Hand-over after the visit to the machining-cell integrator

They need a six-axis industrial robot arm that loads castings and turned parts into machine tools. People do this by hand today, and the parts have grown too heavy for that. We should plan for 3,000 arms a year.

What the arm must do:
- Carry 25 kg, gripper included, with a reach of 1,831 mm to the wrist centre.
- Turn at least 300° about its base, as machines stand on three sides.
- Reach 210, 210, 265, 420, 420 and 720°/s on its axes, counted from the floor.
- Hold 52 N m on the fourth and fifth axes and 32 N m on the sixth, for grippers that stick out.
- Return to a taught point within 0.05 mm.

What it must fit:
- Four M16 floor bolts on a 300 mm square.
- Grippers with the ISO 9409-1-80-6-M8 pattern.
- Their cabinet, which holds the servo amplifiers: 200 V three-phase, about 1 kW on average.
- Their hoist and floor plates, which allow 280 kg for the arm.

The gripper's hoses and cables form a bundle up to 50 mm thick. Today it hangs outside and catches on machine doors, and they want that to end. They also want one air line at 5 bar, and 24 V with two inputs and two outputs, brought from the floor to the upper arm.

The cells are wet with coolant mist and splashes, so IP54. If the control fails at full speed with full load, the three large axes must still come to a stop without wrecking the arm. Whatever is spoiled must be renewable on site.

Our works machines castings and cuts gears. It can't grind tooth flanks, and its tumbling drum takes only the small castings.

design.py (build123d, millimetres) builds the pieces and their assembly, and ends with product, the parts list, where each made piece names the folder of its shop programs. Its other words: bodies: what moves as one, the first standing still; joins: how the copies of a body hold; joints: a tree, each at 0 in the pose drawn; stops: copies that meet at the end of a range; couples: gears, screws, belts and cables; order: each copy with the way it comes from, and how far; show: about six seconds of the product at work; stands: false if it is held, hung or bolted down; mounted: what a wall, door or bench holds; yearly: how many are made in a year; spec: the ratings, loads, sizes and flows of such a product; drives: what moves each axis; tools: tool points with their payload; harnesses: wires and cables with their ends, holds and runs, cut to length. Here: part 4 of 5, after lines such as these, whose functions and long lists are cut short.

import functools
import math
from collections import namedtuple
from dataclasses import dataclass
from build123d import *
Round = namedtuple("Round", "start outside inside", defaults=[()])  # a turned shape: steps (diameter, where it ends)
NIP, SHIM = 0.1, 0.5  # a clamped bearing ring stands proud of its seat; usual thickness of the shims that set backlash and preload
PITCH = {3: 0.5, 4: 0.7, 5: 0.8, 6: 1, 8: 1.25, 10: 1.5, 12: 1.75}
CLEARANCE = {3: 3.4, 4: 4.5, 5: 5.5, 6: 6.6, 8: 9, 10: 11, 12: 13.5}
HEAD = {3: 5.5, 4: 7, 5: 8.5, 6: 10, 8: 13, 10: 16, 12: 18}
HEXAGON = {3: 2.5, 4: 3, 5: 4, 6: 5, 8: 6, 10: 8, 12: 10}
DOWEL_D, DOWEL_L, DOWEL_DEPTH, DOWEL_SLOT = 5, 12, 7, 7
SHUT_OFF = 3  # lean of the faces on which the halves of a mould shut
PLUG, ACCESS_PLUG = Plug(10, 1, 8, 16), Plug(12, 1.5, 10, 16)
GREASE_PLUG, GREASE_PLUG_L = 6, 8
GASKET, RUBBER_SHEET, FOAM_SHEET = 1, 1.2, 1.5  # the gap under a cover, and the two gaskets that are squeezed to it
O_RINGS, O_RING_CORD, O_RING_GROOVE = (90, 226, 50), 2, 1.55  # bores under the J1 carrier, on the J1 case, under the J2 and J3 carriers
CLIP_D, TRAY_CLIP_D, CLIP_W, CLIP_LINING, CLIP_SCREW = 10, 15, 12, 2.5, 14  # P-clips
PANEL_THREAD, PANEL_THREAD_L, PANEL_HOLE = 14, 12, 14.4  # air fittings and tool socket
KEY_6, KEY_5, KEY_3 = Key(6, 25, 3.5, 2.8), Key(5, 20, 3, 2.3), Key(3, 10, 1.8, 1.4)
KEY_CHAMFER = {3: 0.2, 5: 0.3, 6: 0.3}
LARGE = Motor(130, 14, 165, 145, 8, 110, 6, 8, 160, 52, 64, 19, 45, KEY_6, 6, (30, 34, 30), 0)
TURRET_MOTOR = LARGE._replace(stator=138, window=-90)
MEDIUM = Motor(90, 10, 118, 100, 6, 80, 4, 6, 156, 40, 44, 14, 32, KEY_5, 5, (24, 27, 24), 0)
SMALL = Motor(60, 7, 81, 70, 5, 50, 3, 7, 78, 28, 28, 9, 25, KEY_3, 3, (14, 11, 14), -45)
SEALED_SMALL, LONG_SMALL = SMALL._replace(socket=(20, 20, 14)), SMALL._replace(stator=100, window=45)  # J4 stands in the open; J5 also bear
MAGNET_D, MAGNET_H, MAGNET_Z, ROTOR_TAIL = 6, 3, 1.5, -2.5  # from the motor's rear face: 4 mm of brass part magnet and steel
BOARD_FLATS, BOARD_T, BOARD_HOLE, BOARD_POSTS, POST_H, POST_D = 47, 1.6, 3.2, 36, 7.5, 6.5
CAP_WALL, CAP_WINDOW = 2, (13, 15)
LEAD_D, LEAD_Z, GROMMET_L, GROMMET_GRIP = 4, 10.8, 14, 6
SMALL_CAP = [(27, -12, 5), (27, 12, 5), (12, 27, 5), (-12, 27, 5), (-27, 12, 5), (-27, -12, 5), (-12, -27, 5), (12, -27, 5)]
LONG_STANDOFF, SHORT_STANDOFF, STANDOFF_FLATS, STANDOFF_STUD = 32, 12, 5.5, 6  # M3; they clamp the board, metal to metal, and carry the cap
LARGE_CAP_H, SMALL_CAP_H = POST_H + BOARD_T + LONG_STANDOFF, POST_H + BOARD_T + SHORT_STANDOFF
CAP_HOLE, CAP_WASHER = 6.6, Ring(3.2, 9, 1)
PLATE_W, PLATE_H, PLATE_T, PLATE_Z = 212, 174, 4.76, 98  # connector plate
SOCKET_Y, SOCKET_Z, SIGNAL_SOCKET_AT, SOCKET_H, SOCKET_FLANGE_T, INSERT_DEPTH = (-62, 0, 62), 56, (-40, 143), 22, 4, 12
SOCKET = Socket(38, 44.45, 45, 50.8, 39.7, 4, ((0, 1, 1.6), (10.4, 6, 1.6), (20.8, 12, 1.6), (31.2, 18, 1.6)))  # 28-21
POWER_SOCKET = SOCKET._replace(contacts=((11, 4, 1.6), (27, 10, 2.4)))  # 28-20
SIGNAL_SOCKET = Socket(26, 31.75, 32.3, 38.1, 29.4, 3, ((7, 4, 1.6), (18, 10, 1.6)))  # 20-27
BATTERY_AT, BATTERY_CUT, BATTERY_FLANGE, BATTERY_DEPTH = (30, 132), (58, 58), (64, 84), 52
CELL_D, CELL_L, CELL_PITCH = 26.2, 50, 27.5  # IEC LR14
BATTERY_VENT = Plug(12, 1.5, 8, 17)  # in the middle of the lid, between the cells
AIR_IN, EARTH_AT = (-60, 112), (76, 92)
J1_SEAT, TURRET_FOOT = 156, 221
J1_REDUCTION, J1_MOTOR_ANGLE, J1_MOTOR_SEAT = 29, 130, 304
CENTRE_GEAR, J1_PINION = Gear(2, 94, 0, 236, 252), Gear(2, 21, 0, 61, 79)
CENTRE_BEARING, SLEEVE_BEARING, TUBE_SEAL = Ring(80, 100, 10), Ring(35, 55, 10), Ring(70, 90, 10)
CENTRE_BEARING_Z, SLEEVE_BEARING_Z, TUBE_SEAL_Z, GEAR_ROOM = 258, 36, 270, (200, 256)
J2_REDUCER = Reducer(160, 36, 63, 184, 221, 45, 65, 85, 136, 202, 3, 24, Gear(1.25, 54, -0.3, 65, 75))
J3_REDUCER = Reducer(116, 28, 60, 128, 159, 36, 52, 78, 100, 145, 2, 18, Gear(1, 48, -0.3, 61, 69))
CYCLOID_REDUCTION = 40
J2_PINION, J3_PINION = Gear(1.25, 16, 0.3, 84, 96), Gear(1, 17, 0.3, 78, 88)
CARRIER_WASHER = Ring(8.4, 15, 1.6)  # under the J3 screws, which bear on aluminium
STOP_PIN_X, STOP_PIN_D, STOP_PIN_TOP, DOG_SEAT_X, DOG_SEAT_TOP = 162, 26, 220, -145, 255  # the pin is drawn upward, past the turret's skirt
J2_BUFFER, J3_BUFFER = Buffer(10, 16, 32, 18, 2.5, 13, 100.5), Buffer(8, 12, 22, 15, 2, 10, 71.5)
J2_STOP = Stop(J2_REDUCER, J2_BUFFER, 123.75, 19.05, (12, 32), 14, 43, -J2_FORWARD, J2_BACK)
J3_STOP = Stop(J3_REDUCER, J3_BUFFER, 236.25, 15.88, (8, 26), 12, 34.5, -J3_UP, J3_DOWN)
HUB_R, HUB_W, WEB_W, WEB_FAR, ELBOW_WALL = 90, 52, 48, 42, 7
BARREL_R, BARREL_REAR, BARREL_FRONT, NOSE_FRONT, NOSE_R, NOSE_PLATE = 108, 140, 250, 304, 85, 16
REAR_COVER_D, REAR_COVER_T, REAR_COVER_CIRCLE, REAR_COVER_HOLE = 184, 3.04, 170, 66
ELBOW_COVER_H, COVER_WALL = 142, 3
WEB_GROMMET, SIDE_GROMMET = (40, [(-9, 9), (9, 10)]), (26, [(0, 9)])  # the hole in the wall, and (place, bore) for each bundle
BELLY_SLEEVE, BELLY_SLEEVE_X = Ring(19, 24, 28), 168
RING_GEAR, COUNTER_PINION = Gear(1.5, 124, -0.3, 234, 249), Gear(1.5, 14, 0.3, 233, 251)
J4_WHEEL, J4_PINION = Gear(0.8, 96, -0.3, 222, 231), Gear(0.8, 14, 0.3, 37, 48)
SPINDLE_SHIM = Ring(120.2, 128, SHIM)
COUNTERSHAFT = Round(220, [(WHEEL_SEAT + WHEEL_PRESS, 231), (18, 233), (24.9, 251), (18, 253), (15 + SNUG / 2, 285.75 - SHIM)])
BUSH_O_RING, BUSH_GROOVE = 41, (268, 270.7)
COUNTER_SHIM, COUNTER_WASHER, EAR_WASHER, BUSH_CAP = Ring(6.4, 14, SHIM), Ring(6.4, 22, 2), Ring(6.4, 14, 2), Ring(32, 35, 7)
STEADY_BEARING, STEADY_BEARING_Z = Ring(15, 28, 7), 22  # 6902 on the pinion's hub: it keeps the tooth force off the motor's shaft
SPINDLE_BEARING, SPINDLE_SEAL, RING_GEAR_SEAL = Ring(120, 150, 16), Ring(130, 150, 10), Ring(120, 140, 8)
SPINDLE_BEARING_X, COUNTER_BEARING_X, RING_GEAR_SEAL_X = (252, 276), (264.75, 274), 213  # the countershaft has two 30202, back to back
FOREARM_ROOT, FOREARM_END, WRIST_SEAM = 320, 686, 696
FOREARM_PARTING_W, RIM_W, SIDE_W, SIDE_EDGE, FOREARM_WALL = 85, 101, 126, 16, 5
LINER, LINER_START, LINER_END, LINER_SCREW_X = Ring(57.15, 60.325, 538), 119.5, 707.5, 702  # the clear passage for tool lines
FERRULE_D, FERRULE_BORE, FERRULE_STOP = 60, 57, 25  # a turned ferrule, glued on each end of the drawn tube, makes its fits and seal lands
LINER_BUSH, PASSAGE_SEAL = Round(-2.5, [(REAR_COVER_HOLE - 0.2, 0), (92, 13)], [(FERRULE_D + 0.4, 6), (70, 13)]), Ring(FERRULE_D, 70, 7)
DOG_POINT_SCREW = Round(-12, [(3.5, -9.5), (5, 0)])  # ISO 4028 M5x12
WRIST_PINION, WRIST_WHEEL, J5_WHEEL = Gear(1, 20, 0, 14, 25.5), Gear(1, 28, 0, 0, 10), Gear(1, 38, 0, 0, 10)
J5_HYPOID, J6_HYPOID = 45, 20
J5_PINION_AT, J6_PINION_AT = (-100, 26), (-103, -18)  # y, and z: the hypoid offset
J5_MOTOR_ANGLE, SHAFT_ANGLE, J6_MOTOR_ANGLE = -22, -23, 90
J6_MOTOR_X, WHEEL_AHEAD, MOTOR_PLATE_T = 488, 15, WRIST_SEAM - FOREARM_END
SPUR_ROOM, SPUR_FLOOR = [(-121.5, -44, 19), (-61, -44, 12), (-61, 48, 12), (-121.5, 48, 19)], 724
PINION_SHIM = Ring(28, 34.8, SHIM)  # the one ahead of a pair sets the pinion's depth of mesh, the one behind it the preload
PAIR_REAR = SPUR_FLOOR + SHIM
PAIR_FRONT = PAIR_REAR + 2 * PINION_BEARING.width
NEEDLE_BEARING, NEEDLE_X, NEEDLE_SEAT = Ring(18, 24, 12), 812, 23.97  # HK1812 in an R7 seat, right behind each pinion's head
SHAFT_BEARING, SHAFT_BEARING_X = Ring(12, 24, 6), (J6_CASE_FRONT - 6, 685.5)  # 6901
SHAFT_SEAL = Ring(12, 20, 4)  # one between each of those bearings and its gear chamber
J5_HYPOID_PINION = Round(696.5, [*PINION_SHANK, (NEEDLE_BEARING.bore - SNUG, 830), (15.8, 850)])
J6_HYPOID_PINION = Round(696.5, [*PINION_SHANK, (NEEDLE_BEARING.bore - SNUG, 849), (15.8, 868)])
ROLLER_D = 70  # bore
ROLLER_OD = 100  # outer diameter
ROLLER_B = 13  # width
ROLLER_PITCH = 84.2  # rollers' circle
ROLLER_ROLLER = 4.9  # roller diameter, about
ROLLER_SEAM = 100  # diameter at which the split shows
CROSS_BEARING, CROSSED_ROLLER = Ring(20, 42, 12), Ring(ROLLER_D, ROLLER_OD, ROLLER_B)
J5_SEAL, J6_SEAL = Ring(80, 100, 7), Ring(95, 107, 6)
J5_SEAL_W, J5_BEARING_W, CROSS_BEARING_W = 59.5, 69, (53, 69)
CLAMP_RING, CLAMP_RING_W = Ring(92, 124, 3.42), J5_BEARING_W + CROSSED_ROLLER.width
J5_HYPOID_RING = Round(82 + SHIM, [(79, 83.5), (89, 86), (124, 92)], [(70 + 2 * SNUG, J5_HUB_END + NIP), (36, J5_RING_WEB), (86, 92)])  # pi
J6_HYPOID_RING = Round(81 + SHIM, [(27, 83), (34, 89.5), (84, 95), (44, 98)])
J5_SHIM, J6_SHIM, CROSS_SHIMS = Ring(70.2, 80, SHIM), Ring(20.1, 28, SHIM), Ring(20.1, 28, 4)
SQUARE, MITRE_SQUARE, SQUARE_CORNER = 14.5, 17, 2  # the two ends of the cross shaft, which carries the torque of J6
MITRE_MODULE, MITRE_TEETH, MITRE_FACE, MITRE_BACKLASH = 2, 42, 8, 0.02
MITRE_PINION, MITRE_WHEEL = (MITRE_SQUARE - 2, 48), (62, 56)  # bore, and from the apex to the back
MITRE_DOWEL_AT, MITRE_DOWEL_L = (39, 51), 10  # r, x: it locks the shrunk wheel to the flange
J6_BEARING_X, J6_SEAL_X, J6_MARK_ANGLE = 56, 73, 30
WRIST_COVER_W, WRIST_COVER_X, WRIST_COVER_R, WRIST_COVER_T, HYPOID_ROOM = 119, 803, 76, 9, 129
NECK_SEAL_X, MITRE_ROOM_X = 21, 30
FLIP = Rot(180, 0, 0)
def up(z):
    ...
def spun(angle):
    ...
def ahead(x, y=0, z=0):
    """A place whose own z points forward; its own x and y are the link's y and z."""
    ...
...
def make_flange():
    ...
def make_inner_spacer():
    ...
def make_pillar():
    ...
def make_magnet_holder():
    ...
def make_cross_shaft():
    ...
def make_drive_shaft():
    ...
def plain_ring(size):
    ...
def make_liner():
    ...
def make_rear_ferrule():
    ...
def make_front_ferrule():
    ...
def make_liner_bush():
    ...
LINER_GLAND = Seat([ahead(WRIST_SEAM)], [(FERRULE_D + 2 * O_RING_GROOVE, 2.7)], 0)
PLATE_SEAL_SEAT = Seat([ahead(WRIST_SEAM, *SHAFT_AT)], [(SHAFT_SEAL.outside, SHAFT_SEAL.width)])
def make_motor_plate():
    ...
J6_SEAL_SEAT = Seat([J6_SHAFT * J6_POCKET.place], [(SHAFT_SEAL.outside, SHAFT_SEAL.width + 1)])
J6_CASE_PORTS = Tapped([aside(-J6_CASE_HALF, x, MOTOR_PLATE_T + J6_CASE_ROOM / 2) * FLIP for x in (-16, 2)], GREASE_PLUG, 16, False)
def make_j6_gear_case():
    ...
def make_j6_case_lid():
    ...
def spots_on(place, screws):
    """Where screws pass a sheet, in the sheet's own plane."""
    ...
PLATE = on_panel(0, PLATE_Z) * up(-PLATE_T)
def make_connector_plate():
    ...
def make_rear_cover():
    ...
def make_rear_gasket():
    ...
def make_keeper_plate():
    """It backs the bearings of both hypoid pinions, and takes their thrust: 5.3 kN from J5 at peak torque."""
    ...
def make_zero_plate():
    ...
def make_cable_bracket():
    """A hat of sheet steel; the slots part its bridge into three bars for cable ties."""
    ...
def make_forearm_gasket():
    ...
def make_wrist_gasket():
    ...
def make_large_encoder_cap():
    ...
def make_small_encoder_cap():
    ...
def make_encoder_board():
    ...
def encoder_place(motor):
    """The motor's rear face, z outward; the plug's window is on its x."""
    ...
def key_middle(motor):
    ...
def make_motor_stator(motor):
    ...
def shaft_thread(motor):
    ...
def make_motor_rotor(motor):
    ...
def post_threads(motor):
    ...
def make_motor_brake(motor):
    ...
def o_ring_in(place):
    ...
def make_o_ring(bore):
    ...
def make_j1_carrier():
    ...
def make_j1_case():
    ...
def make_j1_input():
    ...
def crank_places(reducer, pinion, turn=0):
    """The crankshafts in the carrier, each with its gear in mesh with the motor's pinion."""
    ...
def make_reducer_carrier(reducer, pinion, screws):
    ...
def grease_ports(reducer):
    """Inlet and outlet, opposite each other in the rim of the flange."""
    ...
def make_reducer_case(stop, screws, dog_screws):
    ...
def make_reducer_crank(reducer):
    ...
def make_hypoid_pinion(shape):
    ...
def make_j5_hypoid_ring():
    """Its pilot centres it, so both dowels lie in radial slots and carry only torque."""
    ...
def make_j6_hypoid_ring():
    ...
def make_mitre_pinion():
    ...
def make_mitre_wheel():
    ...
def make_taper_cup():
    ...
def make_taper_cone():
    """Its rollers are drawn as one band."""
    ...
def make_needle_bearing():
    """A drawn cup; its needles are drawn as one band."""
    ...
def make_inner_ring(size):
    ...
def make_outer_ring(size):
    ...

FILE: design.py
def make_roller_outer_ring():
    p, h, c = ROLLER_PITCH / 2, ROLLER_ROLLER * 0.707, ROLLER_B / 2
    with BuildPart() as ring:
        with BuildSketch(Plane.XZ):
            with BuildLine():  # the V is the rollers' track
                Polyline((p + 0.25, 0), (ROLLER_OD / 2, 0), (ROLLER_OD / 2, ROLLER_B), (p + 0.25, ROLLER_B), (p + 0.25, c + h), (p + 0.25 + h, c), (p + 0.25, c - h), close=True)
            make_face()
        revolve(axis=Axis.Z)
        chamfer(ring.edges().filter_by(GeomType.CIRCLE).group_by(SortBy.RADIUS)[-1], ROLLER_B * 0.05)
        with BuildSketch(Plane.XZ):  # the seam, if this is the split ring
            with Locations((ROLLER_SEAM / 2, c)):
                Rectangle(0.8, ROLLER_B * 0.04)
        revolve(axis=Axis.Z, mode=Mode.SUBTRACT)
    return ring.part


def make_roller_inner_ring():
    p, h, c = ROLLER_PITCH / 2, ROLLER_ROLLER * 0.707, ROLLER_B / 2
    with BuildPart() as ring:
        with BuildSketch(Plane.XZ):
            with BuildLine():  # the row of crossed rollers is drawn as one ridge on this ring
                Polyline((ROLLER_D / 2, 0), (p - 0.25, 0), (p - 0.25, c - h), (p, c - h), (p + h, c), (p, c + h), (p - 0.25, c + h), (p - 0.25, ROLLER_B), (ROLLER_D / 2, ROLLER_B), close=True)
            make_face()
        revolve(axis=Axis.Z)
        chamfer(ring.edges().filter_by(GeomType.CIRCLE).group_by(SortBy.RADIUS)[0], ROLLER_B * 0.05)
        with BuildSketch(Plane.XZ):  # the seam, if this is the split ring
            with Locations((ROLLER_SEAM / 2, c)):
                Rectangle(0.8, ROLLER_B * 0.04)
        revolve(axis=Axis.Z, mode=Mode.SUBTRACT)
    return ring.part


@functools.cache
def make_shaft_seal(size):
    """A rotary lip seal; its open side, toward the lubricant, is +z."""
    section = [(0.93, 0), (1, 0.1), (1, 0.9), (0.93, 1), (0.72, 1), (0.72, 0.28), (0.4, 0.28), (0.4, 0.95), (0.2, 0.95), (0, 0.72), (0.2, 0.28), (0.22, 0)]
    return lathed([(size.bore / 2 + a * (size.outside - size.bore) / 2, b * size.width) for a, b in section])


def make_sealing_cap(size):
    """A rubber-clad steel cup; its open side is +z."""
    r = size.outside / 2
    return lathed([(0, 0), (r, 0, 0.6), (r, size.width - 0.6), (r - 0.4, size.width), (size.bore / 2, size.width), (size.bore / 2, 1.2), (0, 1.2)])


@functools.cache
def make_key(key):
    with BuildPart() as bar:
        with BuildSketch():
            SlotOverall(key.length, key.width)
        extrude(amount=key.width)
        chamfer(bar.edges().filter_by(Plane.XY), KEY_CHAMFER[key.width])
    return bar.part


def key_at(shaft, key, middle):
    return ahead(shaft / 2 - key.shaft_depth, 0, middle) * spun(90)


def motor_key(motor):
    return key_at(motor.shaft, motor.key, key_middle(motor)) * make_key(motor.key)


def with_hexagon(points, top, across, depth):
    with BuildPart() as screw:
        add(lathed(points))
        with BuildSketch(Plane.XY.offset(top)):
            RegularPolygon(across / 2, 6, major_radius=False)
        extrude(amount=-depth, mode=Mode.SUBTRACT)
    return screw.part


@functools.cache
def make_screw(standard, size, length):
    r, tip = size / 2, min(0.12 * size, 0.6)
    shank = [(0, -length), (r - tip, -length), (r, tip - length)]
    if standard == "ISO10642":
        return with_hexagon(shank + [(r, -0.62 * size), (1.12 * size, 0), (0, 0)], 0, HEXAGON[size - 1], 0.44 * size)
    if standard == "headless":
        return with_hexagon(shank + [(r, 0), (0, 0)], 0, r, 0.4 * size)
    head = HEAD[size] / 2
    return with_hexagon(shank + [(r, 0), (head, 0), (head, 0.9 * size), (head - 0.09 * size, size), (0, size)], size, HEXAGON[size], 0.55 * size)


def make_liner_screw():
    return with_hexagon([(0, DOG_POINT_SCREW.start), *stepped(*DOG_POINT_SCREW[:2], 1), (0, 0)], 0, 2.5, 3)


@functools.cache
def make_nut(size, across, height):
    with BuildPart() as nut:
        with BuildSketch():
            RegularPolygon(across / 2, 6, major_radius=False)
            Circle(size / 2, mode=Mode.SUBTRACT)
        extrude(amount=height)
    return nut.part


def standoff_thread(length):
    return Tapped([up(length)], 3, STANDOFF_STUD)


@functools.cache
def make_standoff(length):
    with BuildPart() as standoff:
        with BuildSketch():
            RegularPolygon(STANDOFF_FLATS / 2, 6, major_radius=False)
        extrude(amount=length)
        add(rod(Location(), 3, -STANDOFF_STUD))
        add(cuts(standoff_thread(length)), mode=Mode.SUBTRACT)
    return standoff.part


@functools.cache
def make_magnet():
    with BuildPart() as magnet:
        Cylinder(MAGNET_D / 2, MAGNET_H, align=(Align.CENTER, Align.CENTER, Align.MIN))
    return magnet.part


@functools.cache
def make_pin(diameter, length):
    return turned(Round(0, [(diameter, length)]))


@functools.cache
def make_cable_clip(size):
    """A lined P-clip; the bundle runs along y."""
    with BuildPart() as clip:
        with BuildSketch(Plane.XZ):
            with Locations((0, clip_axis(size))):
                Circle(clip_axis(size) - 0.1)
                Circle(size / 2, mode=Mode.SUBTRACT)
            Rectangle(CLIP_SCREW + 6, CLIP_SCREWS.grip, align=(Align.MIN, Align.MIN))
        extrude(amount=CLIP_W / 2, both=True)
        add(cuts(CLIP_SCREWS.holes()), mode=Mode.SUBTRACT)
    return clip.part


@functools.cache
def make_grommet():
    """It fills the window of an encoder cap, shrouds the plug and grips the lead."""
    wall, (width, height) = SMALL_CAP[0][0], CAP_WINDOW
    with BuildPart() as grommet:
        add(slab(Pos(wall - CAP_WALL / 2, 0), centred(2 * CAP_WALL, width), height, draft=SHUT_OFF))
        add(prism(ahead(wall - CAP_WALL - 1.2), box_outline(-width / 2 - 0.3, width / 2 + 0.3, 0, height + 0.5), 1))
        add(prism(ahead(wall - 0.1), box_outline(-width / 2 - 1.5, width / 2 + 1.5, 0, height + 2, 1), GROMMET_L - GROMMET_GRIP + 2))
        add(rod(ahead(wall, 0, LEAD_Z), 2 * LEAD_D, GROMMET_L))
        add(prism(ahead(wall + GROMMET_L - GROMMET_GRIP, 0, LEAD_Z), centred(10, 5.4), -GROMMET_L), mode=Mode.SUBTRACT)
        add(rod(ahead(wall, 0, LEAD_Z), LEAD_D, GROMMET_L), mode=Mode.SUBTRACT)
    return grommet.part


def make_wall_grommet(hole, bores):
    """It is slit to take its bundles; its flange lies on the wall, and its lip catches behind it."""
    r = hole / 2
    with BuildPart() as grommet:
        add(lathed([(0, -ELBOW_WALL - 2.5), (r - 1, -ELBOW_WALL - 2.5), (r + 0.8, -ELBOW_WALL), (r, -ELBOW_WALL), (r, 0), (r + 3, 0), (r + 3, 2.5, 1), (0, 2.5)]))
        add([rod(Pos(x, 0, 3), bore, -2 * ELBOW_WALL) for x, bore in bores], mode=Mode.SUBTRACT)
    return grommet.part


def clip_axis(size):
    return size / 2 + CLIP_LINING


@functools.cache
def make_socket_shell(socket):
    with BuildPart() as shell:
        extrude(outline(centred(socket.flange, socket.flange, 4)), SOCKET_FLANGE_T)
        add(rod(up(-INSERT_DEPTH), socket.shell, INSERT_DEPTH + SOCKET_H))
        add([rod(up(-INSERT_DEPTH), socket.insert, INSERT_DEPTH + SOCKET_H), *cuts(socket_screws(socket).holes())], mode=Mode.SUBTRACT)
    return shell.part


@functools.cache
def make_socket_insert(socket):
    with BuildPart() as insert:
        Cylinder(socket.insert / 2, 2 * INSERT_DEPTH)
        with BuildSketch(Plane.XY.offset(INSERT_DEPTH)):
            for circle, count, diameter in socket.contacts:
                with PolarLocations(circle / 2, count):
                    Circle(diameter / 2)
        extrude(amount=8)
    return insert.part


CELL_PLACES = [Pos(x * CELL_PITCH / 2, y * CELL_PITCH / 2, 2 - CELL_L) for x in (1, -1) for y in (1, -1)]


def make_battery_case():
    with BuildPart() as case:
        extrude(outline(centred(*BATTERY_FLANGE, 6)), 2)
        extrude(outline(centred(*BATTERY_CUT, 6), 0.3), -BATTERY_DEPTH)
        add([*[rod(place, CELL_D + 0.2, CELL_L) for place in CELL_PLACES], *cuts(BATTERY_SCREWS.holes())], mode=Mode.SUBTRACT)
    return case.part


BATTERY_VENT_THREAD = Tapped([up(10 + GASKET)], BATTERY_VENT.size, BATTERY_VENT.length, False, BATTERY_VENT.pitch)


def make_battery_lid():
    """Its sole reaches through the gasket to the cells, and is hollow under the vent."""
    with BuildPart() as lid:
        extrude(up(2) * outline(centred(*BATTERY_CUT, 6), 0.5), GASKET)
        extrude(up(2 + GASKET) * outline(centred(*BATTERY_FLANGE, 6)), 2)
        add(slab(up(4 + GASKET), centred(*BATTERY_CUT, 6), 6, 3))
        add([rod(up(2), 20, GASKET), *cuts(BATTERY_SCREWS.holes(), BATTERY_VENT_THREAD)], mode=Mode.SUBTRACT)
    return lid.part


def make_battery_gasket():
    with BuildPart() as gasket:
        with BuildSketch():
            add(outline(centred(*BATTERY_FLANGE, 6)))
            add(outline(centred(*BATTERY_CUT, 6)), mode=Mode.SUBTRACT)
            with Locations(spots_on(Location(), BATTERY_SCREWS)):
                Circle(CLEARANCE[BATTERY_SCREWS.size] / 2, mode=Mode.SUBTRACT)
        extrude(amount=RUBBER_SHEET)
    return gasket.part


def make_battery_vent():
    return turned(Round(-BATTERY_VENT.length, [(BATTERY_VENT.size, 0), (BATTERY_VENT.face, 6)]))


@functools.cache
def make_panel_fitting(bore):
    """A bulkhead fitting or socket with an M14x1 thread."""
    return turned(Round(-PANEL_THREAD_L, [(PANEL_THREAD, 0), (18, 4), (12, 14)], [(bore, 14)]))


# ================================================================ Assembly

# Motors and shafts in the product's frame, and the turn that brings each gear into mesh.
M1, M2, M3, M4, M5, M6 = J1_MOTOR, J2_MOTOR, ELBOW * J3_MOTOR, FORE * J4_MOTOR, FORE * J5_MOTOR, FORE * J6_MOTOR
MOTORS = [(M1, TURRET_MOTOR), (M2, LARGE), (M3, MEDIUM), (M4, SEALED_SMALL), (M5, LONG_SMALL), (M6, SMALL)]
ENCODERS = [place * encoder_place(motor) for place, motor in MOTORS]
COUNTER_TURN = meshed(RING_GEAR, 0, COUNTER_PINION, angle_to(COUNTER_AT))
SHAFT_TURN = meshed(WRIST_WHEEL, 0, WRIST_PINION, SHAFT_ANGLE)
COUNTER = FORE * ahead(0, *COUNTER_AT) * spun(COUNTER_TURN)
SHAFT = FORE * ahead(0, *SHAFT_AT) * spun(SHAFT_TURN)
HYPOIDS = [FORE * ahead(0, *J5_PINION_AT), FORE * ahead(0, *J6_PINION_AT)]
R1 = M1 * spun(90 - meshed(CENTRE_GEAR, 0, J1_PINION, J1_MOTOR_ANGLE))
R4 = M4 * spun(90 + meshed(J4_WHEEL, COUNTER_TURN, J4_PINION, angle_to(J4_MOTOR_AT, COUNTER_AT)))
R5 = M5 * spun(meshed(J5_WHEEL, 0, WRIST_PINION, J5_MOTOR_ANGLE) - 180)
R6 = M6 * spun(meshed(WRIST_WHEEL, SHAFT_TURN, WRIST_PINION, J6_MOTOR_ANGLE) - 90)
U2, U3 = J2_UNIT, ELBOW * J3_UNIT
GREASE_PORTS = [ARM * case * place for case, reducer in ((J2_CASE, J2_REDUCER), (J3_CASE, J3_REDUCER)) for place in grease_ports(reducer).places]
DOGS = {2: ARM * J2_CASE * dog_place(J2_STOP), 3: ARM * J3_CASE * dog_place(J3_STOP)}
BUFFERS = {axis: [DOGS[axis] * seat.places[0] for seat in buffer_seats(stop)] for axis, stop in ((2, J2_STOP), (3, J3_STOP))}
PLUGS = [*TURRET_PLUGS, J1_DRAIN, FORE * NOSE_PLUG, ELBOW * BARREL_PLUG, *[FORE * place for place in WRIST_PLUGS]]
BUSH, COUNTER_END = FORE * BUSH_PLACE, COUNTER * up(COUNTERSHAFT.outside[-1][1])
COUNTER_BEARINGS, SHAFT_BEARINGS = [COUNTER * up(COUNTER_BEARING_X[0]) * FLIP, COUNTER * up(COUNTER_BEARING_X[1])], [SHAFT * up(x) for x in SHAFT_BEARING_X]
SHAFT_SEALS = [place * up(-SHAFT_SEAL.width) for place in (M6 * J6_SEAL_SEAT.places[0], FORE * PLATE_SEAL_SEAT.places[0])]
PLACES_30202 = [shaft * place for shaft in HYPOIDS for place in (up(PAIR_REAR), up(PAIR_FRONT) * FLIP)]
PLACES_ROLLER = [J5_AXIS * up(J5_BEARING_W), J6_AXIS * up(J6_BEARING_X)]
SHAFT_ENDS = [R5 * up(WRIST_PINION.end), R6 * up(WRIST_PINION.end), *[SHAFT * end for end in DRIVE_SHAFT_ENDS]]
BRACKETS = [BASE_BRACKET, TURRET_BRACKET, *[ARM * place for place in ARM_BRACKETS], ELBOW * ELBOW_BRACKET, TUBE_BRACKET, *[ARM * place for place in HOSE_BRACKETS]]
CLIPS = [FORE * REAR_CLIP, FORE * FOREARM_CLIP, TRAY_CLIP]
AIR_INLET = on_panel(*AIR_IN)
AIR_OUTLET, TOOL_SOCKET = (ELBOW * place for place in COVER_PORTS.places)

if __name__ == "__main__":
    assembly = Compound(
        children=[
            Location() * make_base(),  # Base-1
            Location() * make_cable_tube(),  # Cable tube-1
            Pos(STOP_PIN_X, 0) * make_stop_pin(),  # Stop pin-1
            PLATE * make_connector_plate(),  # Connector plate-1
            *PLATE_SCREWS.fitted(),  # Connector plate screw
            *[place * make_socket_shell(SOCKET) for place in SOCKETS[:2]],  # Socket shell
            *[place * make_socket_insert(SOCKET) for place in SOCKETS[:2]],  # Socket insert
            SOCKETS[2] * make_socket_shell(POWER_SOCKET),  # Power socket shell-1
            SOCKETS[2] * make_socket_insert(POWER_SOCKET),  # Power socket insert-1
            *SOCKET_SCREWS.fitted(),  # Socket screw
            SOCKETS[3] * make_socket_shell(SIGNAL_SOCKET),  # Signal socket shell-1
            SOCKETS[3] * make_socket_insert(SIGNAL_SOCKET),  # Signal socket insert-1
            *SIGNAL_SOCKET_SCREWS.fitted(),  # Signal socket screw
            BATTERY * make_battery_case(),  # Battery case-1
            *[BATTERY * place * make_pin(CELL_D, CELL_L) for place in CELL_PLACES],  # Cell
            BATTERY * make_battery_lid(),  # Battery lid-1
            BATTERY * up(2) * make_battery_gasket(),  # Battery gasket-1
            BATTERY * up(10 + GASKET) * make_battery_vent(),  # Battery vent-1
            *BATTERY_SCREWS.fitted(BATTERY),  # Battery screw
            *EARTH_SCREW.fitted(),  # Earth screw
            *[place * make_panel_fitting(4) for place in (AIR_INLET, AIR_OUTLET)],  # Air fitting
            TOOL_SOCKET * make_panel_fitting(8),  # Tool socket-1
            *[place * up(-wall - 3) * make_nut(PANEL_THREAD, 17, 3) for place, wall in ((AIR_INLET, PLATE_T), (AIR_OUTLET, COVER_WALL), (TOOL_SOCKET, COVER_WALL))],  # Panel nut
            Location() * make_j1_carrier(),  # J1 reducer carrier-1
            Location() * make_j1_case(),  # J1 reducer case-1
            Location() * make_j1_input(),  # J1 reducer input-1
            o_ring_in(up(J1_SEAT) * FLIP) * make_o_ring(O_RINGS[0]),  # Base O-ring-1
            o_ring_in(up(TURRET_FOOT)) * make_o_ring(O_RINGS[1]),  # Turret O-ring-1
            *J1_CARRIER_SCREWS.fitted(),  # J1 carrier screw
            *J1_CASE_SCREWS.fitted(),  # J1 case screw
            Location() * make_centre_gear(),  # Centre gear-1
            *CENTRE_GEAR_SCREWS.fitted(),  # Centre gear screw

            up(CENTRE_BEARING_Z) * make_inner_ring(CENTRE_BEARING),  # Centre bearing inner-1
            up(CENTRE_BEARING_Z) * make_outer_ring(CENTRE_BEARING),  # Centre bearing outer-1
            up(TUBE_SEAL_Z + TUBE_SEAL.width) * FLIP * make_shaft_seal(TUBE_SEAL),  # Tube seal-1
            Location() * make_turret(),  # Turret-1
            J1_DOG * make_j1_dog(),  # J1 dog-1
            *J1_DOG_SCREWS.fitted(),  # J1 dog screw
            ZERO_PLACE * make_zero_plate(),  # Zero plate-1
            *ZERO_SCREWS.fitted(),  # Zero plate screw
            M1 * make_motor_stator(TURRET_MOTOR),  # J1 motor stator-1
            R1 * make_motor_rotor(TURRET_MOTOR),  # J1 motor rotor-1
            M1 * make_motor_brake(TURRET_MOTOR),  # J1 motor brake-1
            M1 * make_motor_sleeve(),  # Motor sleeve-1
            M1 * up(SLEEVE_BEARING_Z) * make_inner_ring(SLEEVE_BEARING),  # Sleeve bearing inner-1
            M1 * up(SLEEVE_BEARING_Z) * make_outer_ring(SLEEVE_BEARING),  # Sleeve bearing outer-1
            R1 * make_j1_pinion(),  # J1 pinion-1
            *J1_END_SCREW.fitted(R1),  # J1 pinion screw
            *J1_MOTOR_SCREWS.fitted(M1),  # J1 motor screw
            *[rotor * motor_key(LARGE) for rotor in (R1, M2)],  # Large key
            M2 * make_motor_stator(LARGE),  # J2 motor stator-1
            M2 * make_motor_rotor(LARGE),  # J2 motor rotor-1
            M2 * make_motor_brake(LARGE),  # J2 motor brake-1
            M2 * make_j2_pinion(),  # J2 pinion-1
            *J2_END_SCREW.fitted(M2),  # J2 pinion screw
            *J2_MOTOR_SCREWS.fitted(M2),  # J2 motor screw
            U2 * make_reducer_carrier(J2_REDUCER, J2_PINION, J2_CARRIER_SCREWS),  # J2 reducer carrier-1
            *[U2 * place * make_reducer_crank(J2_REDUCER) for place in crank_places(J2_REDUCER, J2_PINION, -90)],  # J2 reducer crank
            ARM * J2_CASE * make_reducer_case(J2_STOP, J2_CASE_SCREWS, J2_DOG_SCREWS),  # J2 reducer case-1
            *[o_ring_in(unit * FLIP) * make_o_ring(O_RINGS[2]) for unit in (U2, U3)],  # Carrier O-ring
            *J2_CARRIER_SCREWS.fitted(U2),  # J2 carrier screw
            *J2_CASE_SCREWS.fitted(ARM * J2_CASE),  # J2 case screw
            DOGS[2] * make_j2_dog(),  # J2 dog-1
            DOGS[2] * dog_dowel(J2_STOP) * up(1 - J2_STOP.dowel_depth) * make_pin(*J2_STOP.dowel),  # J2 dog dowel-1
            *[place * make_buffer(J2_BUFFER) for place in BUFFERS[2]],  # J2 buffer
            *J2_DOG_SCREWS.fitted(ARM * J2_CASE),  # J2 dog screw
            ARM * make_lower_arm(),  # Lower arm-1
            U3 * make_reducer_carrier(J3_REDUCER, J3_PINION, J3_CARRIER_SCREWS),  # J3 reducer carrier-1
            *[U3 * place * make_reducer_crank(J3_REDUCER) for place in crank_places(J3_REDUCER, J3_PINION)],  # J3 reducer crank
            ARM * J3_CASE * make_reducer_case(J3_STOP, J3_CASE_SCREWS, J3_DOG_SCREWS),  # J3 reducer case-1
            *[ELBOW * place * plain_ring(CARRIER_WASHER) for place in J3_CARRIER_HOLES.places],  # Carrier washer
            *J3_CARRIER_SCREWS.fitted(U3),  # J3 carrier screw
            *J3_CASE_SCREWS.fitted(ARM * J3_CASE),  # J3 case screw
            DOGS[3] * make_j3_dog(),  # J3 dog-1
            DOGS[3] * dog_dowel(J3_STOP) * up(1 - J3_STOP.dowel_depth) * make_pin(*J3_STOP.dowel),  # J3 dog dowel-1
            *[place * make_buffer(J3_BUFFER) for place in BUFFERS[3]],  # J3 buffer
            *J3_DOG_SCREWS.fitted(ARM * J3_CASE),  # J3 dog screw
            *[place * make_screw("headless", GREASE_PLUG, GREASE_PLUG_L) for place in GREASE_PORTS],  # Grease plug
            ELBOW * make_elbow_housing(),  # Elbow housing-1
            ELBOW * WEB_HOLE.places[0] * make_wall_grommet(*WEB_GROMMET),  # Web grommet-1
            ELBOW * SIDE_HOLE.places[0] * make_wall_grommet(*SIDE_GROMMET),  # Side grommet-1
            ELBOW * BELLY * up(BELLY_SLEEVE_X) * plain_ring(BELLY_SLEEVE),  # Belly grommet-1
            M3 * make_motor_stator(MEDIUM),  # J3 motor stator-1
            M3 * make_motor_rotor(MEDIUM),  # J3 motor rotor-1
            M3 * make_motor_brake(MEDIUM),  # J3 motor brake-1
            M3 * motor_key(MEDIUM),  # Medium key-1
            M3 * make_j3_pinion(),  # J3 pinion-1
            *J3_END_SCREW.fitted(M3),  # J3 pinion screw
            *J3_MOTOR_SCREWS.fitted(M3),  # J3 motor screw
            ELBOW * make_elbow_cover(),  # Elbow cover-1
            *ELBOW_COVER_SCREWS.fitted(ELBOW),  # Elbow cover screw
            M4 * make_motor_stator(SEALED_SMALL),  # J4 motor stator-1
            R4 * make_motor_rotor(SEALED_SMALL),  # J4 motor rotor-1
            M4 * make_motor_brake(SEALED_SMALL),  # J4 motor brake-1
            M5 * make_motor_stator(LONG_SMALL),  # J5 motor stator-1
            R5 * make_motor_rotor(LONG_SMALL),  # J5 motor rotor-1
            M5 * make_motor_brake(LONG_SMALL),  # J5 motor brake-1
            M6 * make_motor_stator(SMALL),  # J6 motor stator-1
            R6 * make_motor_rotor(SMALL),  # J6 motor rotor-1
            M6 * make_motor_brake(SMALL),  # J6 motor brake-1
            *SMALL_MOTOR_SCREWS.fitted(M4, M5),  # Wrist motor screw
            *J6_MOTOR_SCREWS.fitted(M6),  # J6 motor screw
            *[rotor * motor_key(SMALL) for rotor in (R4, R5, R6)],  # Small key
            *[shaft * key_at(SMALL.shaft, KEY_3, PINION_KEY_X) * make_key(KEY_3) for shaft in HYPOIDS],  # Small key
            *[SHAFT * key_at(SMALL.shaft, KEY_3, x) * make_key(KEY_3) for x in DRIVE_SHAFT_KEYS],  # Small key
            *[place * make_magnet_holder() for place in ENCODERS],  # Magnet holder
            *[place * up(MAGNET_Z) * make_magnet() for place in ENCODERS],  # Encoder magnet
            *[place * up(POST_H) * make_encoder_board() for place in ENCODERS],  # Encoder board
            *[place * post * make_standoff(LONG_STANDOFF) for place in ENCODERS[:3] for post in on_posts(POST_H + BOARD_T)],  # Large cap standoff
            *[place * post * make_standoff(SHORT_STANDOFF) for place in ENCODERS[3:] for post in on_posts(POST_H + BOARD_T)],  # Small cap standoff
            *[place * make_large_encoder_cap() for place in ENCODERS[:3]],  # Large encoder cap
            *[place * make_small_encoder_cap() for place in ENCODERS[3:]],  # Small encoder cap
            *[place * make_grommet() for place in ENCODERS[:4]],  # Grommet
            *[place * post * plain_ring(CAP_WASHER) for place in ENCODERS[:3] for post in on_posts(LARGE_CAP_H)],  # Cap washer
            *[place * post * plain_ring(CAP_WASHER) for place in ENCODERS[3:] for post in on_posts(SMALL_CAP_H)],  # Cap washer
            *LARGE_CAP_SCREWS.fitted(*ENCODERS[:3]),  # Large cap screw
            *SMALL_CAP_SCREWS.fitted(*ENCODERS[3:]),  # Small cap screw
            R4 * make_j4_pinion(),  # J4 pinion-1
            M4 * up(STEADY_BEARING_Z) * make_inner_ring(STEADY_BEARING),  # Steady bearing inner-1
            M4 * up(STEADY_BEARING_Z) * make_outer_ring(STEADY_BEARING),  # Steady bearing outer-1
            *J4_END_SCREW.fitted(R4),  # J4 pinion screw
            COUNTER * make_j4_wheel(),  # J4 wheel-1
            COUNTER * make_countershaft(),  # Countershaft-1
            BUSH * make_eccentric_bush(),  # Eccentric bush-1
            BUSH * up(sum(BUSH_GROOVE) / 2) * make_o_ring(BUSH_O_RING),  # Bush O-ring-1
            *[BUSH * place * FLIP * plain_ring(EAR_WASHER) for place in EAR_SCREWS.places],  # Ear washer
            *EAR_SCREWS.fitted(BUSH),  # Ear screw
            COUNTER * up(NOSE_FRONT) * FLIP * make_sealing_cap(BUSH_CAP),  # Bush cap-1
            *[place * make_taper_cone() for place in COUNTER_BEARINGS],  # Counter bearing inner
            *[place * make_taper_cup() for place in COUNTER_BEARINGS],  # Counter bearing outer
            COUNTER_END * plain_ring(COUNTER_SHIM),  # Countershaft shim-1
            COUNTER_END * up(SHIM) * plain_ring(COUNTER_WASHER),  # Countershaft washer-1
            *COUNTER_SCREW.fitted(COUNTER),  # Countershaft screw
            *[place * make_shaft_seal(SHAFT_SEAL) for place in SHAFT_SEALS],  # Shaft seal
            *[place * make_inner_ring(SHAFT_BEARING) for place in SHAFT_BEARINGS],  # Shaft bearing inner
            *[place * make_outer_ring(SHAFT_BEARING) for place in SHAFT_BEARINGS],  # Shaft bearing outer
            J4_AXIS * up(SPINDLE_BEARING_X[0] - SHIM) * plain_ring(SPINDLE_SHIM),  # Spindle shim-1
            J4_AXIS * make_ring_gear(),  # Ring gear-1
            *RING_GEAR_SCREWS.fitted(J4_AXIS),  # Ring gear screw
            J4_AXIS * up(RING_GEAR_SEAL_X) * make_shaft_seal(RING_GEAR_SEAL),  # Ring gear seal-1
            FORE * make_j4_nose(),  # J4 nose-1
            *NOSE_SCREWS.fitted(FORE),  # Nose screw
            *[FORE * place * up(-DOWEL_L / 2) * make_pin(DOWEL_D, DOWEL_L) for place in NOSE_DOWELS],  # Dowel
            *[J4_AXIS * place * up(-DOWEL_L / 2) * make_pin(DOWEL_D, DOWEL_L) for place in ROOT_DOWELS],  # Dowel
            *[J4_AXIS * up(x) * make_inner_ring(SPINDLE_BEARING) for x in SPINDLE_BEARING_X],  # Spindle bearing inner
            *[J4_AXIS * up(x) * make_outer_ring(SPINDLE_BEARING) for x in SPINDLE_BEARING_X],  # Spindle bearing outer
            J4_AXIS * up(NOSE_FRONT) * FLIP * make_shaft_seal(SPINDLE_SEAL),  # Spindle seal-1
            J4_AXIS * make_spindle(),  # Spindle-1
            J4_AXIS * make_wire_guard(),  # Wire guard-1
            J4_AXIS * up(BARREL_REAR - FOAM_SHEET) * make_rear_gasket(),  # Rear gasket-1
            FORE * REAR_COVER * make_rear_cover(),  # Rear cover-1
            *REAR_COVER_SCREWS.fitted(FORE),  # Rear cover screw
            FORE * REAR_COVER * FLIP * make_liner_bush(),  # Liner bush-1
            *BUSH_SCREWS.fitted(FORE * REAR_COVER * FLIP),  # Liner bush screw
            *[place * make_shaft_seal(PASSAGE_SEAL) for place in (FORE * REAR_COVER * up(-BUSH_SCREWS.grip), J6_AXIS * up(NECK_SEAL_X))],  # Passage seal
            FORE * make_forearm(),  # Forearm-1
            *FOREARM_SCREWS.fitted(J4_AXIS),  # Forearm screw
            FORE * aside(RIM_W) * make_forearm_gasket(),  # Forearm gasket-1
            FORE * make_forearm_cover(),  # Forearm cover-1
            *FOREARM_COVER_SCREWS.fitted(FORE),  # Forearm cover screw
            J4_AXIS * up(LINER_START + FERRULE_STOP) * make_liner(),  # Liner-1
            J4_AXIS * up(LINER_START) * make_rear_ferrule(),  # Rear ferrule-1
            J4_AXIS * up(LINER_END) * FLIP * make_front_ferrule(),  # Front ferrule-1
            J4_AXIS * up(WRIST_SEAM - LINER_GLAND.steps[0][1] / 2) * make_o_ring(FERRULE_D),  # Liner O-ring-1
            FORE * LINER_SCREW * make_liner_screw(),  # Liner screw-1
            FORE * make_motor_plate(),  # Motor plate-1
            *MOTOR_PLATE_SCREWS.fitted(FORE),  # Motor plate screw
            *[FORE * place * up(-MOTOR_PLATE_T / 2 - DOWEL_L) * make_pin(DOWEL_D, 2 * DOWEL_L) for place in WRIST_DOWELS],  # Wrist dowel
            M6 * make_j6_case_lid(),  # J6 case lid-1
            M6 * make_j6_gear_case(),  # J6 gear case-1
            *[FORE * place * make_pillar() for place in PILLARS],  # Pillar
            *PILLAR_SCREWS.moved(*PILLARS).fitted(FORE),  # Pillar screw
            *J6_CASE_SCREWS.moved(*PILLARS).fitted(FORE),  # J6 case screw
            *J6_FOOT_SCREWS.fitted(FORE),  # J6 foot screw
            *[M6 * place * make_screw("headless", GREASE_PLUG, GREASE_PLUG_L) for place in J6_CASE_PORTS.places],  # Grease plug
            SHAFT * make_drive_shaft(),  # Drive shaft-1
            *[place * make_wrist_pinion() for place in (R5, R6)],  # Wrist pinion
            SHAFT * up(FOREARM_END) * make_shaft_pinion(),  # Shaft pinion-1
            HYPOIDS[0] * up(FOREARM_END + WHEEL_AHEAD) * make_j5_wheel(),  # J5 wheel-1
            *[place * up(WHEEL_AHEAD) * make_wrist_wheel() for place in (HYPOIDS[1] * up(FOREARM_END), SHAFT * up(J6_MOTOR_X))],  # Wrist wheel
            *[place * plain_ring(END_WASHER) for place in SHAFT_ENDS],  # End washer
            *WRIST_END_SCREW.fitted(*SHAFT_ENDS),  # End screw
            FORE * make_wrist_housing(),  # Wrist housing-1
            *WRIST_SCREWS.fitted(FORE),  # Wrist screw
            *RIM_LUG_SCREWS.fitted(FORE),  # Rim lug screw
            HYPOIDS[0] * make_hypoid_pinion(J5_HYPOID_PINION),  # J5 hypoid pinion-1
            HYPOIDS[1] * make_hypoid_pinion(J6_HYPOID_PINION),  # J6 hypoid pinion-1
            *[place * make_taper_cone() for place in PLACES_30202],  # Pinion bearing inner
            *[place * make_taper_cup() for place in PLACES_30202],  # Pinion bearing outer
            *[shaft * make_inner_spacer() for shaft in HYPOIDS],  # Inner spacer
            *[shaft * up(x) * plain_ring(PINION_SHIM) for x in (PAIR_FRONT, SPUR_FLOOR) for shaft in HYPOIDS],  # Pinion shim
            *[shaft * up(NEEDLE_X) * make_needle_bearing() for shaft in HYPOIDS],  # Needle bearing
            *[shaft * up(FOREARM_END + WHEEL_AHEAD - 4) * make_nut(8, 13, 4) for shaft in HYPOIDS],  # Pinion nut
            FORE * KEEPER * make_keeper_plate(),  # Keeper plate-1
            *KEEPER_SCREWS.fitted(FORE),  # Keeper screw
            *[place * make_roller_inner_ring() for place in PLACES_ROLLER],  # Wrist bearing inner
            *[place * make_roller_outer_ring() for place in PLACES_ROLLER],  # Wrist bearing outer
            J5_AXIS * up(J5_SEAL_W) * make_shaft_seal(J5_SEAL),  # J5 seal-1
            J5_AXIS * up(CLAMP_RING_W) * make_clamp_ring(),  # Clamp ring-1
            *CLAMP_RING_SCREWS.fitted(J5_AXIS),  # Clamp ring screw
            J5_AXIS * make_j5_hub(),  # J5 hub-1
            J5_AXIS * up(J5_HYPOID_RING.start - SHIM) * plain_ring(J5_SHIM),  # J5 ring shim-1
            J5_AXIS * make_j5_hypoid_ring(),  # J5 hypoid ring-1
            *HYPOID_RING_SCREWS.fitted(J5_AXIS),  # Hypoid ring screw
            *[J5_AXIS * place * up(-7.5) * make_pin(DOWEL_D, DOWEL_L) for place in RING_DOWELS],  # Dowel
            *[J5_AXIS * up(w) * make_inner_ring(CROSS_BEARING) for w in CROSS_BEARING_W],  # Cross bearing inner
            *[J5_AXIS * up(w) * make_outer_ring(CROSS_BEARING) for w in CROSS_BEARING_W],  # Cross bearing outer
            J5_AXIS * make_cross_shaft(),  # Cross shaft-1
            J5_AXIS * up(CROSS_BEARING_W[0] - SHIM) * plain_ring(J6_SHIM),  # Mitre shim-1
            J5_AXIS * up(CROSS_BEARING_W[1] - CROSS_SHIMS.width) * plain_ring(CROSS_SHIMS),  # Cross shaft shims-1
            J5_AXIS * up(J6_HYPOID_RING.start - SHIM) * plain_ring(J6_SHIM),  # J6 ring shim-1
            J5_AXIS * make_j6_hypoid_ring(),  # J6 hypoid ring-1
            J5_AXIS * CROSS_SHAFT_SCREW.places[0] * up(-CROSS_WASHER.width) * plain_ring(CROSS_WASHER),  # Cross shaft washer-1
            *CROSS_SHAFT_SCREW.fitted(J5_AXIS),  # Cross shaft screw
            J5_AXIS * make_mitre_pinion(),  # Mitre pinion-1
            FORE * aside(WRIST_COVER_W) * make_wrist_gasket(),  # Wrist gasket-1
            FORE * make_wrist_cover(),  # Wrist cover-1
            *WRIST_COVER_SCREWS.fitted(FORE),  # Wrist cover screw
            WRIST * make_wrist_body(),  # Wrist body-1
            *CHEEK_SCREWS.fitted(J5_AXIS),  # Cheek screw
            *FRONT_CHEEK_SCREWS.fitted(J5_AXIS),  # Front cheek screw
            *[WRIST * place * make_screw("headless", ACCESS_PLUG.size, ACCESS_PLUG.length) for place in BODY_PLUGS],  # Access plug
            J6_AXIS * MITRE_TURN * make_mitre_wheel(),  # Mitre wheel-1
            J6_AXIS * MITRE_TURN * MITRE_DOWEL * FLIP * make_pin(DOWEL_D, MITRE_DOWEL_L),  # Mitre dowel-1
            J6_AXIS * make_j6_retainer(),  # J6 retainer-1
            *RETAINER_SCREWS.fitted(J6_AXIS),  # Retainer screw
            J6_AXIS * up(J6_SEAL_X + J6_SEAL.width) * FLIP * make_shaft_seal(J6_SEAL),  # J6 seal-1
            J6_AXIS * make_flange(),  # Flange-1
            *[place * make_screw("headless", PLUG.size, PLUG.length) for place in PLUGS],  # Lubricant plug
            *[place * make_cable_bracket() for place in BRACKETS],  # Cable bracket
            *BRACKET_FIXING.fitted(*BRACKETS),  # Bracket screw
            *[place * make_cable_clip(CLIP_D) for place in CLIPS[:2]],  # Cable clip
            TRAY_CLIP * make_cable_clip(TRAY_CLIP_D),  # Tray clip-1
            *CLIP_SCREWS.fitted(*CLIPS),  # Clip screw
            CLIPS[0] * Pos(CLIP_SCREW, 0, -REAR_COVER_T - 4.7) * make_nut(5, 8, 4.7),  # Clip nut-1
        ]
    )


# ================================================================ The product


def copies(name, last, first=1):
    return [f"{name}-{k}" for k in range(first, last + 1)]


def one(*names):
    return [f"{name}-1" for name in names]


def rings(name, k=1):
    return [f"{name} bearing inner-{k}", f"{name} bearing outer-{k}"]


def spot(place, x=0, y=0, z=0):
    return [round(v, 4) for v in (place * Pos(x, y, z)).position]


def way(place, x=0, y=0, z=0):
    return [round(v, 7) for v in ((place * Pos(x, y, z)).position - place.position).normalized()]


def listed(*threads):
    return {"threads": [entry for thread in threads for entry in thread.listed()]} if threads else {}


def made(name, material, finish, *threads):
    return {name: {"folder": name.lower().replace(" ", "_"), "material": material, "finish": finish, **listed(*threads)}}


def bought(name, material, finish, grams, *threads):
    return {"bought": name, "material": material, "finish": finish, "grams": grams, **listed(*threads)}


def motor_pieces(name, title, motor, grams):
    return {
        f"{name} motor stator": bought(title, "steel", BLACK, grams[0]),
        f"{name} motor rotor": bought(title, "steel", STEEL, grams[1], shaft_thread(motor)),
        f"{name} motor brake": bought(title, "steel", BLACK, grams[2], post_threads(motor)),
    }


def bearing_pieces(name, title, grams, inner=0.4):
    return {f"{name} bearing {ring}": bought(title, "bearing steel", STEEL, round(grams * share, 1)) for ring, share in (("inner", inner), ("outer", 1 - inner))}


def seal_piece(size, grams):
    return bought(f"rotary shaft seal {size.bore} x {size.outside} x {size.width}, type A, FKM", "rubber FKM", "black rubber", grams)


def ring_piece(title, size):
    return bought(f"{title} {size.bore} x {size.outside} x {size.width}, steel", "steel", STEEL, round(plain_ring(size).volume * 0.00785, 1))


def male_thread(size, pitch, start, end):
    return {"threads": [{"male": True, "d": size, "pitch": pitch, "from": [0, 0, start], "to": [0, 0, end]}]}

def standoff_piece(length, grams):
    piece = bought(f"hexagon standoff M3 x {length}, male-female, {STANDOFF_FLATS} across flats, steel", "steel", ZINC, grams, standoff_thread(length))
    return {**piece, "threads": piece["threads"] + male_thread(3, PITCH[3], 0, -STANDOFF_STUD)["threads"]}


YELLOW, BLACK, STEEL, ZINC = "#ffe400 paint", "#1d1e21 paint", "ground steel", "zinc steel"
# The A356 castings come from the foundry solution treated and aged (T6).
A356, PLATE_ALLOY, GEAR_STEEL, SHAFT_STEEL, SHEET = "aluminium A356", "aluminium 6061-T6", "case-hardening steel 16MnCr5", "alloy steel 42CrMo4", "steel DC01"
DUCTILE_IRON, MILD_STEEL, PLAIN_STEEL, BRASS = "ductile iron", "mild steel S235", "steel C45", "brass C360"
STAINLESS = "stainless steel 304"
COVER_PLASTIC, POLYAMIDE, ACETAL, RUBBER = "PC-ABS", "PA6", "acetal (POM)", "rubber NBR"
J1_NAME = f"hollow cycloidal reducer {J1_REDUCTION}:1 with main bearings, 980 N m rated, 2450 N m peak"
J2_NAME = f"cycloidal reducer {CYCLOID_REDUCTION}:1 with three cranks, wide discs and main bearings, 1320 N m rated at 15 rpm, 3300 N m peak"
J3_NAME = f"cycloidal reducer {CYCLOID_REDUCTION}:1 with two cranks, wide discs and main bearings, 500 N m rated at 15 rpm, 1250 N m peak"
SOCKET_NAME, POWER_SOCKET_NAME, SIGNAL_SOCKET_NAME = (
    f"sealed circular heavy-duty connector MIL-DTL-5015 {insert}, square flange, 500 V, crimp contacts: {contacts}"
    for insert, contacts in (
        ("28-21", "37 of size 16, 13 A, barrel 16-16 for AWG20 to 16 or reduced barrel 16-22 for AWG26 to 22"),
        ("28-20", "10 of size 12, 23 A, for AWG14 to 12, and 4 of size 16 with reduced barrel 16-22"),
        ("20-27", "14 of size 16 with reduced barrel 16-22 for AWG26 to 22, 5 A"),
    )
)
TAPER_NAME = "taper roller bearing 30202, 15 x 35 x 11.75"
J5_NAME, J6_NAME = (f"hypoid reducer gear set {ratio}:1, lapped pair, {hand} hand" for ratio, hand in ((J5_HYPOID, "left"), (J6_HYPOID, "right")))

SCREWS = {
    "Connector plate screw": PLATE_SCREWS, "Socket screw": SOCKET_SCREWS, "Battery screw": BATTERY_SCREWS, "Earth screw": EARTH_SCREW,
    "J1 carrier screw": J1_CARRIER_SCREWS, "J1 case screw": J1_CASE_SCREWS, "Centre gear screw": CENTRE_GEAR_SCREWS, "Zero plate screw": ZERO_SCREWS,
    "J1 pinion screw": J1_END_SCREW, "J2 pinion screw": J2_END_SCREW, "J3 pinion screw": J3_END_SCREW, "J4 pinion screw": J4_END_SCREW,
    "J1 motor screw": J1_MOTOR_SCREWS, "J2 motor screw": J2_MOTOR_SCREWS, "J3 motor screw": J3_MOTOR_SCREWS, "Wrist motor screw": SMALL_MOTOR_SCREWS,
    "J2 carrier screw": J2_CARRIER_SCREWS, "J2 case screw": J2_CASE_SCREWS, "J3 carrier screw": J3_CARRIER_SCREWS, "J3 case screw": J3_CASE_SCREWS,
    "Elbow cover screw": ELBOW_COVER_SCREWS, "Large cap screw": LARGE_CAP_SCREWS, "Small cap screw": SMALL_CAP_SCREWS, "Ring gear screw": RING_GEAR_SCREWS,
    "Nose screw": NOSE_SCREWS, "Rear cover screw": REAR_COVER_SCREWS, "Forearm screw": FOREARM_SCREWS, "Forearm cover screw": FOREARM_COVER_SCREWS,
    "Motor plate screw": MOTOR_PLATE_SCREWS, "J6 motor screw": J6_MOTOR_SCREWS, "J6 case screw": J6_CASE_SCREWS.moved(*PILLARS), "End screw": WRIST_END_SCREW,
    "Wrist screw": WRIST_SCREWS, "Keeper screw": KEEPER_SCREWS, "Clamp ring screw": CLAMP_RING_SCREWS, "Hypoid ring screw": HYPOID_RING_SCREWS,
    "Cross shaft screw": CROSS_SHAFT_SCREW, "Wrist cover screw": WRIST_COVER_SCREWS, "Cheek screw": CHEEK_SCREWS, "Retainer screw": RETAINER_SCREWS,
    "Bracket screw": BRACKET_FIXING, "Clip screw": CLIP_SCREWS, "Pillar screw": PILLAR_SCREWS.moved(*PILLARS), "Liner bush screw": BUSH_SCREWS,
    "J1 dog screw": J1_DOG_SCREWS, "J2 dog screw": J2_DOG_SCREWS, "J3 dog screw": J3_DOG_SCREWS, "Signal socket screw": SIGNAL_SOCKET_SCREWS,
    "Ear screw": EAR_SCREWS, "Countershaft screw": COUNTER_SCREW, "J6 foot screw": J6_FOOT_SCREWS, "Front cheek screw": FRONT_CHEEK_SCREWS,
    "Rim lug screw": RIM_LUG_SCREWS,
}  # fmt: skip


def screws(name, k=1):
    """The copies of the k-th set of those screws."""
    count = len(SCREWS[name].places)
    return copies(name, k * count, (k - 1) * count + 1)


PIECES = {
    **made("Base", DUCTILE_IRON, BLACK),
    **made("Turret", DUCTILE_IRON, YELLOW, plug_port(TURRET_PLUGS, 0)[1]),
    **made("Lower arm", DUCTILE_IRON, YELLOW),
    **made("Elbow housing", A356, YELLOW),
    **made("J4 nose", A356, YELLOW),
    **made("Forearm", A356, YELLOW),
    **made("Wrist housing", A356, BLACK),
    **made("Wrist cover", A356, BLACK),
    **made("Wrist body", A356, BLACK),
    **made("Motor plate", PLATE_ALLOY, YELLOW),
    **made("J6 gear case", PLATE_ALLOY, "aluminium"),
    **made("J6 case lid", PLATE_ALLOY, "aluminium"),
    **made("Pillar", PLATE_ALLOY, "aluminium"),
    **made("J6 retainer", PLATE_ALLOY, BLACK),
    **{k: v for name in ("Centre gear", "J1 pinion", "J2 pinion", "J3 pinion", "J4 pinion", "J4 wheel", "Countershaft") for k, v in made(name, GEAR_STEEL, STEEL).items()},
    **{k: v for name in ("Wrist pinion", "Shaft pinion", "Wrist wheel", "J5 wheel") for k, v in made(name, GEAR_STEEL, STEEL).items()},
    **made("Ring gear", SHAFT_STEEL, STEEL),
    **made("Spindle", SHAFT_STEEL, "blackened steel"),
    **made("J5 hub", SHAFT_STEEL, "blackened steel"),
    **made("Flange", SHAFT_STEEL, "blackened steel"),
    **made("Cross shaft", SHAFT_STEEL, STEEL),
    **made("Drive shaft", SHAFT_STEEL, STEEL),
    **made("Motor sleeve", PLAIN_STEEL, "blackened steel"),
    **made("Cable tube", PLAIN_STEEL, "blackened steel"),
    **made("Clamp ring", PLAIN_STEEL, "blackened steel"),
    **made("Keeper plate", PLAIN_STEEL, "blackened steel"),
    **made("Inner spacer", PLAIN_STEEL, STEEL),
    **made("Eccentric bush", PLAIN_STEEL, STEEL),
    **made("Magnet holder", BRASS, "brass"),
    **made("Stop pin", SHAFT_STEEL, "blackened steel"),
    **made("J2 buffer", STAINLESS, "stainless steel"),
    **made("J3 buffer", STAINLESS, "stainless steel"),
    **{k: v for axis in (1, 2, 3) for k, v in made(f"J{axis} dog", PLAIN_STEEL, "blackened steel").items()},
    **made("Connector plate", MILD_STEEL, BLACK),
    **made("Zero plate", SHEET, BLACK),
    **made("Rear cover", SHEET, YELLOW),
    **made("Cable bracket", SHEET, BLACK),
    **made("Elbow cover", COVER_PLASTIC, "#1d1e21 plastic"),
    **made("Forearm cover", COVER_PLASTIC, "#ffe400 plastic"),
    **made("Large encoder cap", COVER_PLASTIC, "#d2232a plastic"),
    **made("Small encoder cap", COVER_PLASTIC, "#d2232a plastic"),
    **made("Liner", PLATE_ALLOY, "black anodised aluminium"),
    **made("Rear ferrule", PLAIN_STEEL, "blackened steel"),
    **made("Front ferrule", PLAIN_STEEL, "blackened steel"),
    **made("Liner bush", ACETAL, "black plastic"),
    **made("Wire guard", POLYAMIDE, "black plastic"),
    **made("Rear gasket", "foam", "black rubber"),
    **made("Forearm gasket", "foam", "black rubber"),
    **made("Wrist gasket", RUBBER, "black rubber"),
    **made("Battery gasket", RUBBER, "black rubber"),
    **made("Encoder board", "FR4", "green"),
    **motor_pieces("J1", "AC servo motor 130 square, 200 V 2.2 kW 11.8 A, 8 N m rated, 24 N m peak, 5000 rpm, with shaft seal and 22 N m spring brake 90 V", TURRET_MOTOR, (5400, 2200, 2000)),
    **motor_pieces("J2", "AC servo motor 130 square, 200 V 3 kW 16.7 A, 11.5 N m rated, 34 N m peak, 5000 rpm, with shaft seal and 22 N m spring brake 90 V", LARGE, (6600, 2700, 2000)),
    **motor_pieces("J3", "AC servo motor 90 square, 200 V 1.7 kW 8.6 A, 5.5 N m rated, 16.5 N m peak, 5000 rpm, with shaft seal and 10 N m spring brake 90 V", MEDIUM, (3250, 1350, 900)),
    **motor_pieces("J4", "AC servo motor 60 square, 200 V 500 W, 1.27 N m rated, 3.8 N m peak, 5000 rpm, with shaft seal, sealed M12 socket and 1.9 N m spring brake 90 V", SEALED_SMALL, (870, 300, 350)),
    **motor_pieces("J5", "AC servo motor 60 square, 200 V 750 W, 1.91 N m rated, 5.7 N m peak, 6000 rpm, with shaft seal and 1.9 N m spring brake 90 V", LONG_SMALL, (1130, 400, 350)),
    **motor_pieces("J6", "AC servo motor 60 square, 200 V 500 W, 1.27 N m rated, 3.8 N m peak, 5000 rpm, with shaft seal and 1.9 N m spring brake 90 V", SMALL, (850, 300, 350)),
    "J1 reducer carrier": bought(J1_NAME, "steel", "blackened steel", 10000, J1_CARRIER_SCREWS.threads()),
    "J1 reducer case": bought(J1_NAME, "steel", BLACK, 11500, plug_port([J1_DRAIN], 0)[1]),
    "J1 reducer input": bought(J1_NAME, "steel", STEEL, 1500, CENTRE_GEAR_SCREWS.threads()),
    "J2 reducer carrier": bought(J2_NAME, "steel", STEEL, 7850, J2_CARRIER_SCREWS.threads()),
    "J2 reducer crank": bought(J2_NAME, "steel", STEEL, 410),
    "J2 reducer case": bought(J2_NAME, "steel", "blackened steel", 5650, grease_ports(J2_REDUCER)),
    "J3 reducer carrier": bought(J3_NAME, "steel", STEEL, 4300, J3_CARRIER_SCREWS.threads()),
    "J3 reducer crank": bought(J3_NAME, "steel", STEEL, 190),
    "J3 reducer case": bought(J3_NAME, "steel", "blackened steel", 2200, grease_ports(J3_REDUCER)),
    "J5 hypoid pinion": {**bought(J5_NAME, "steel", STEEL, 300), **male_thread(8, PITCH[8], J5_HYPOID_PINION.outside[0][1], J5_HYPOID_PINION.start)},
    "J5 hypoid ring": bought(J5_NAME, "steel", STEEL, 480),
    "J6 hypoid pinion": {**bought(J6_NAME, "steel", STEEL, 335), **male_thread(8, PITCH[8], J6_HYPOID_PINION.outside[0][1], J6_HYPOID_PINION.start)},
    "J6 hypoid ring": bought(J6_NAME, "steel", STEEL, 300),
    "Mitre pinion": bought(f"hardened mitre gear of a lapped pair, module {MITRE_MODULE}, {MITRE_TEETH} teeth, square bore {MITRE_SQUARE}", "steel", STEEL, 380),
    "Mitre wheel": bought(f"hardened mitre gear of a lapped pair, module {MITRE_MODULE}, {MITRE_TEETH} teeth, bore {MITRE_WHEEL[0]}", "steel", STEEL, 290),
    **bearing_pieces("Centre", "thin section bearing 80 x 100 x 10, radial, 15 kN", 150),
    **bearing_pieces("Sleeve", "sealed ball bearing 6907, 35 x 55 x 10", 75),
    **bearing_pieces("Spindle", "thin section bearing 120 x 150 x 16, angular, 44 kN", 560),
    **bearing_pieces("Wrist", "crossed roller bearing 70 x 100 x 13, split outer ring, 27.7 kN", 350),
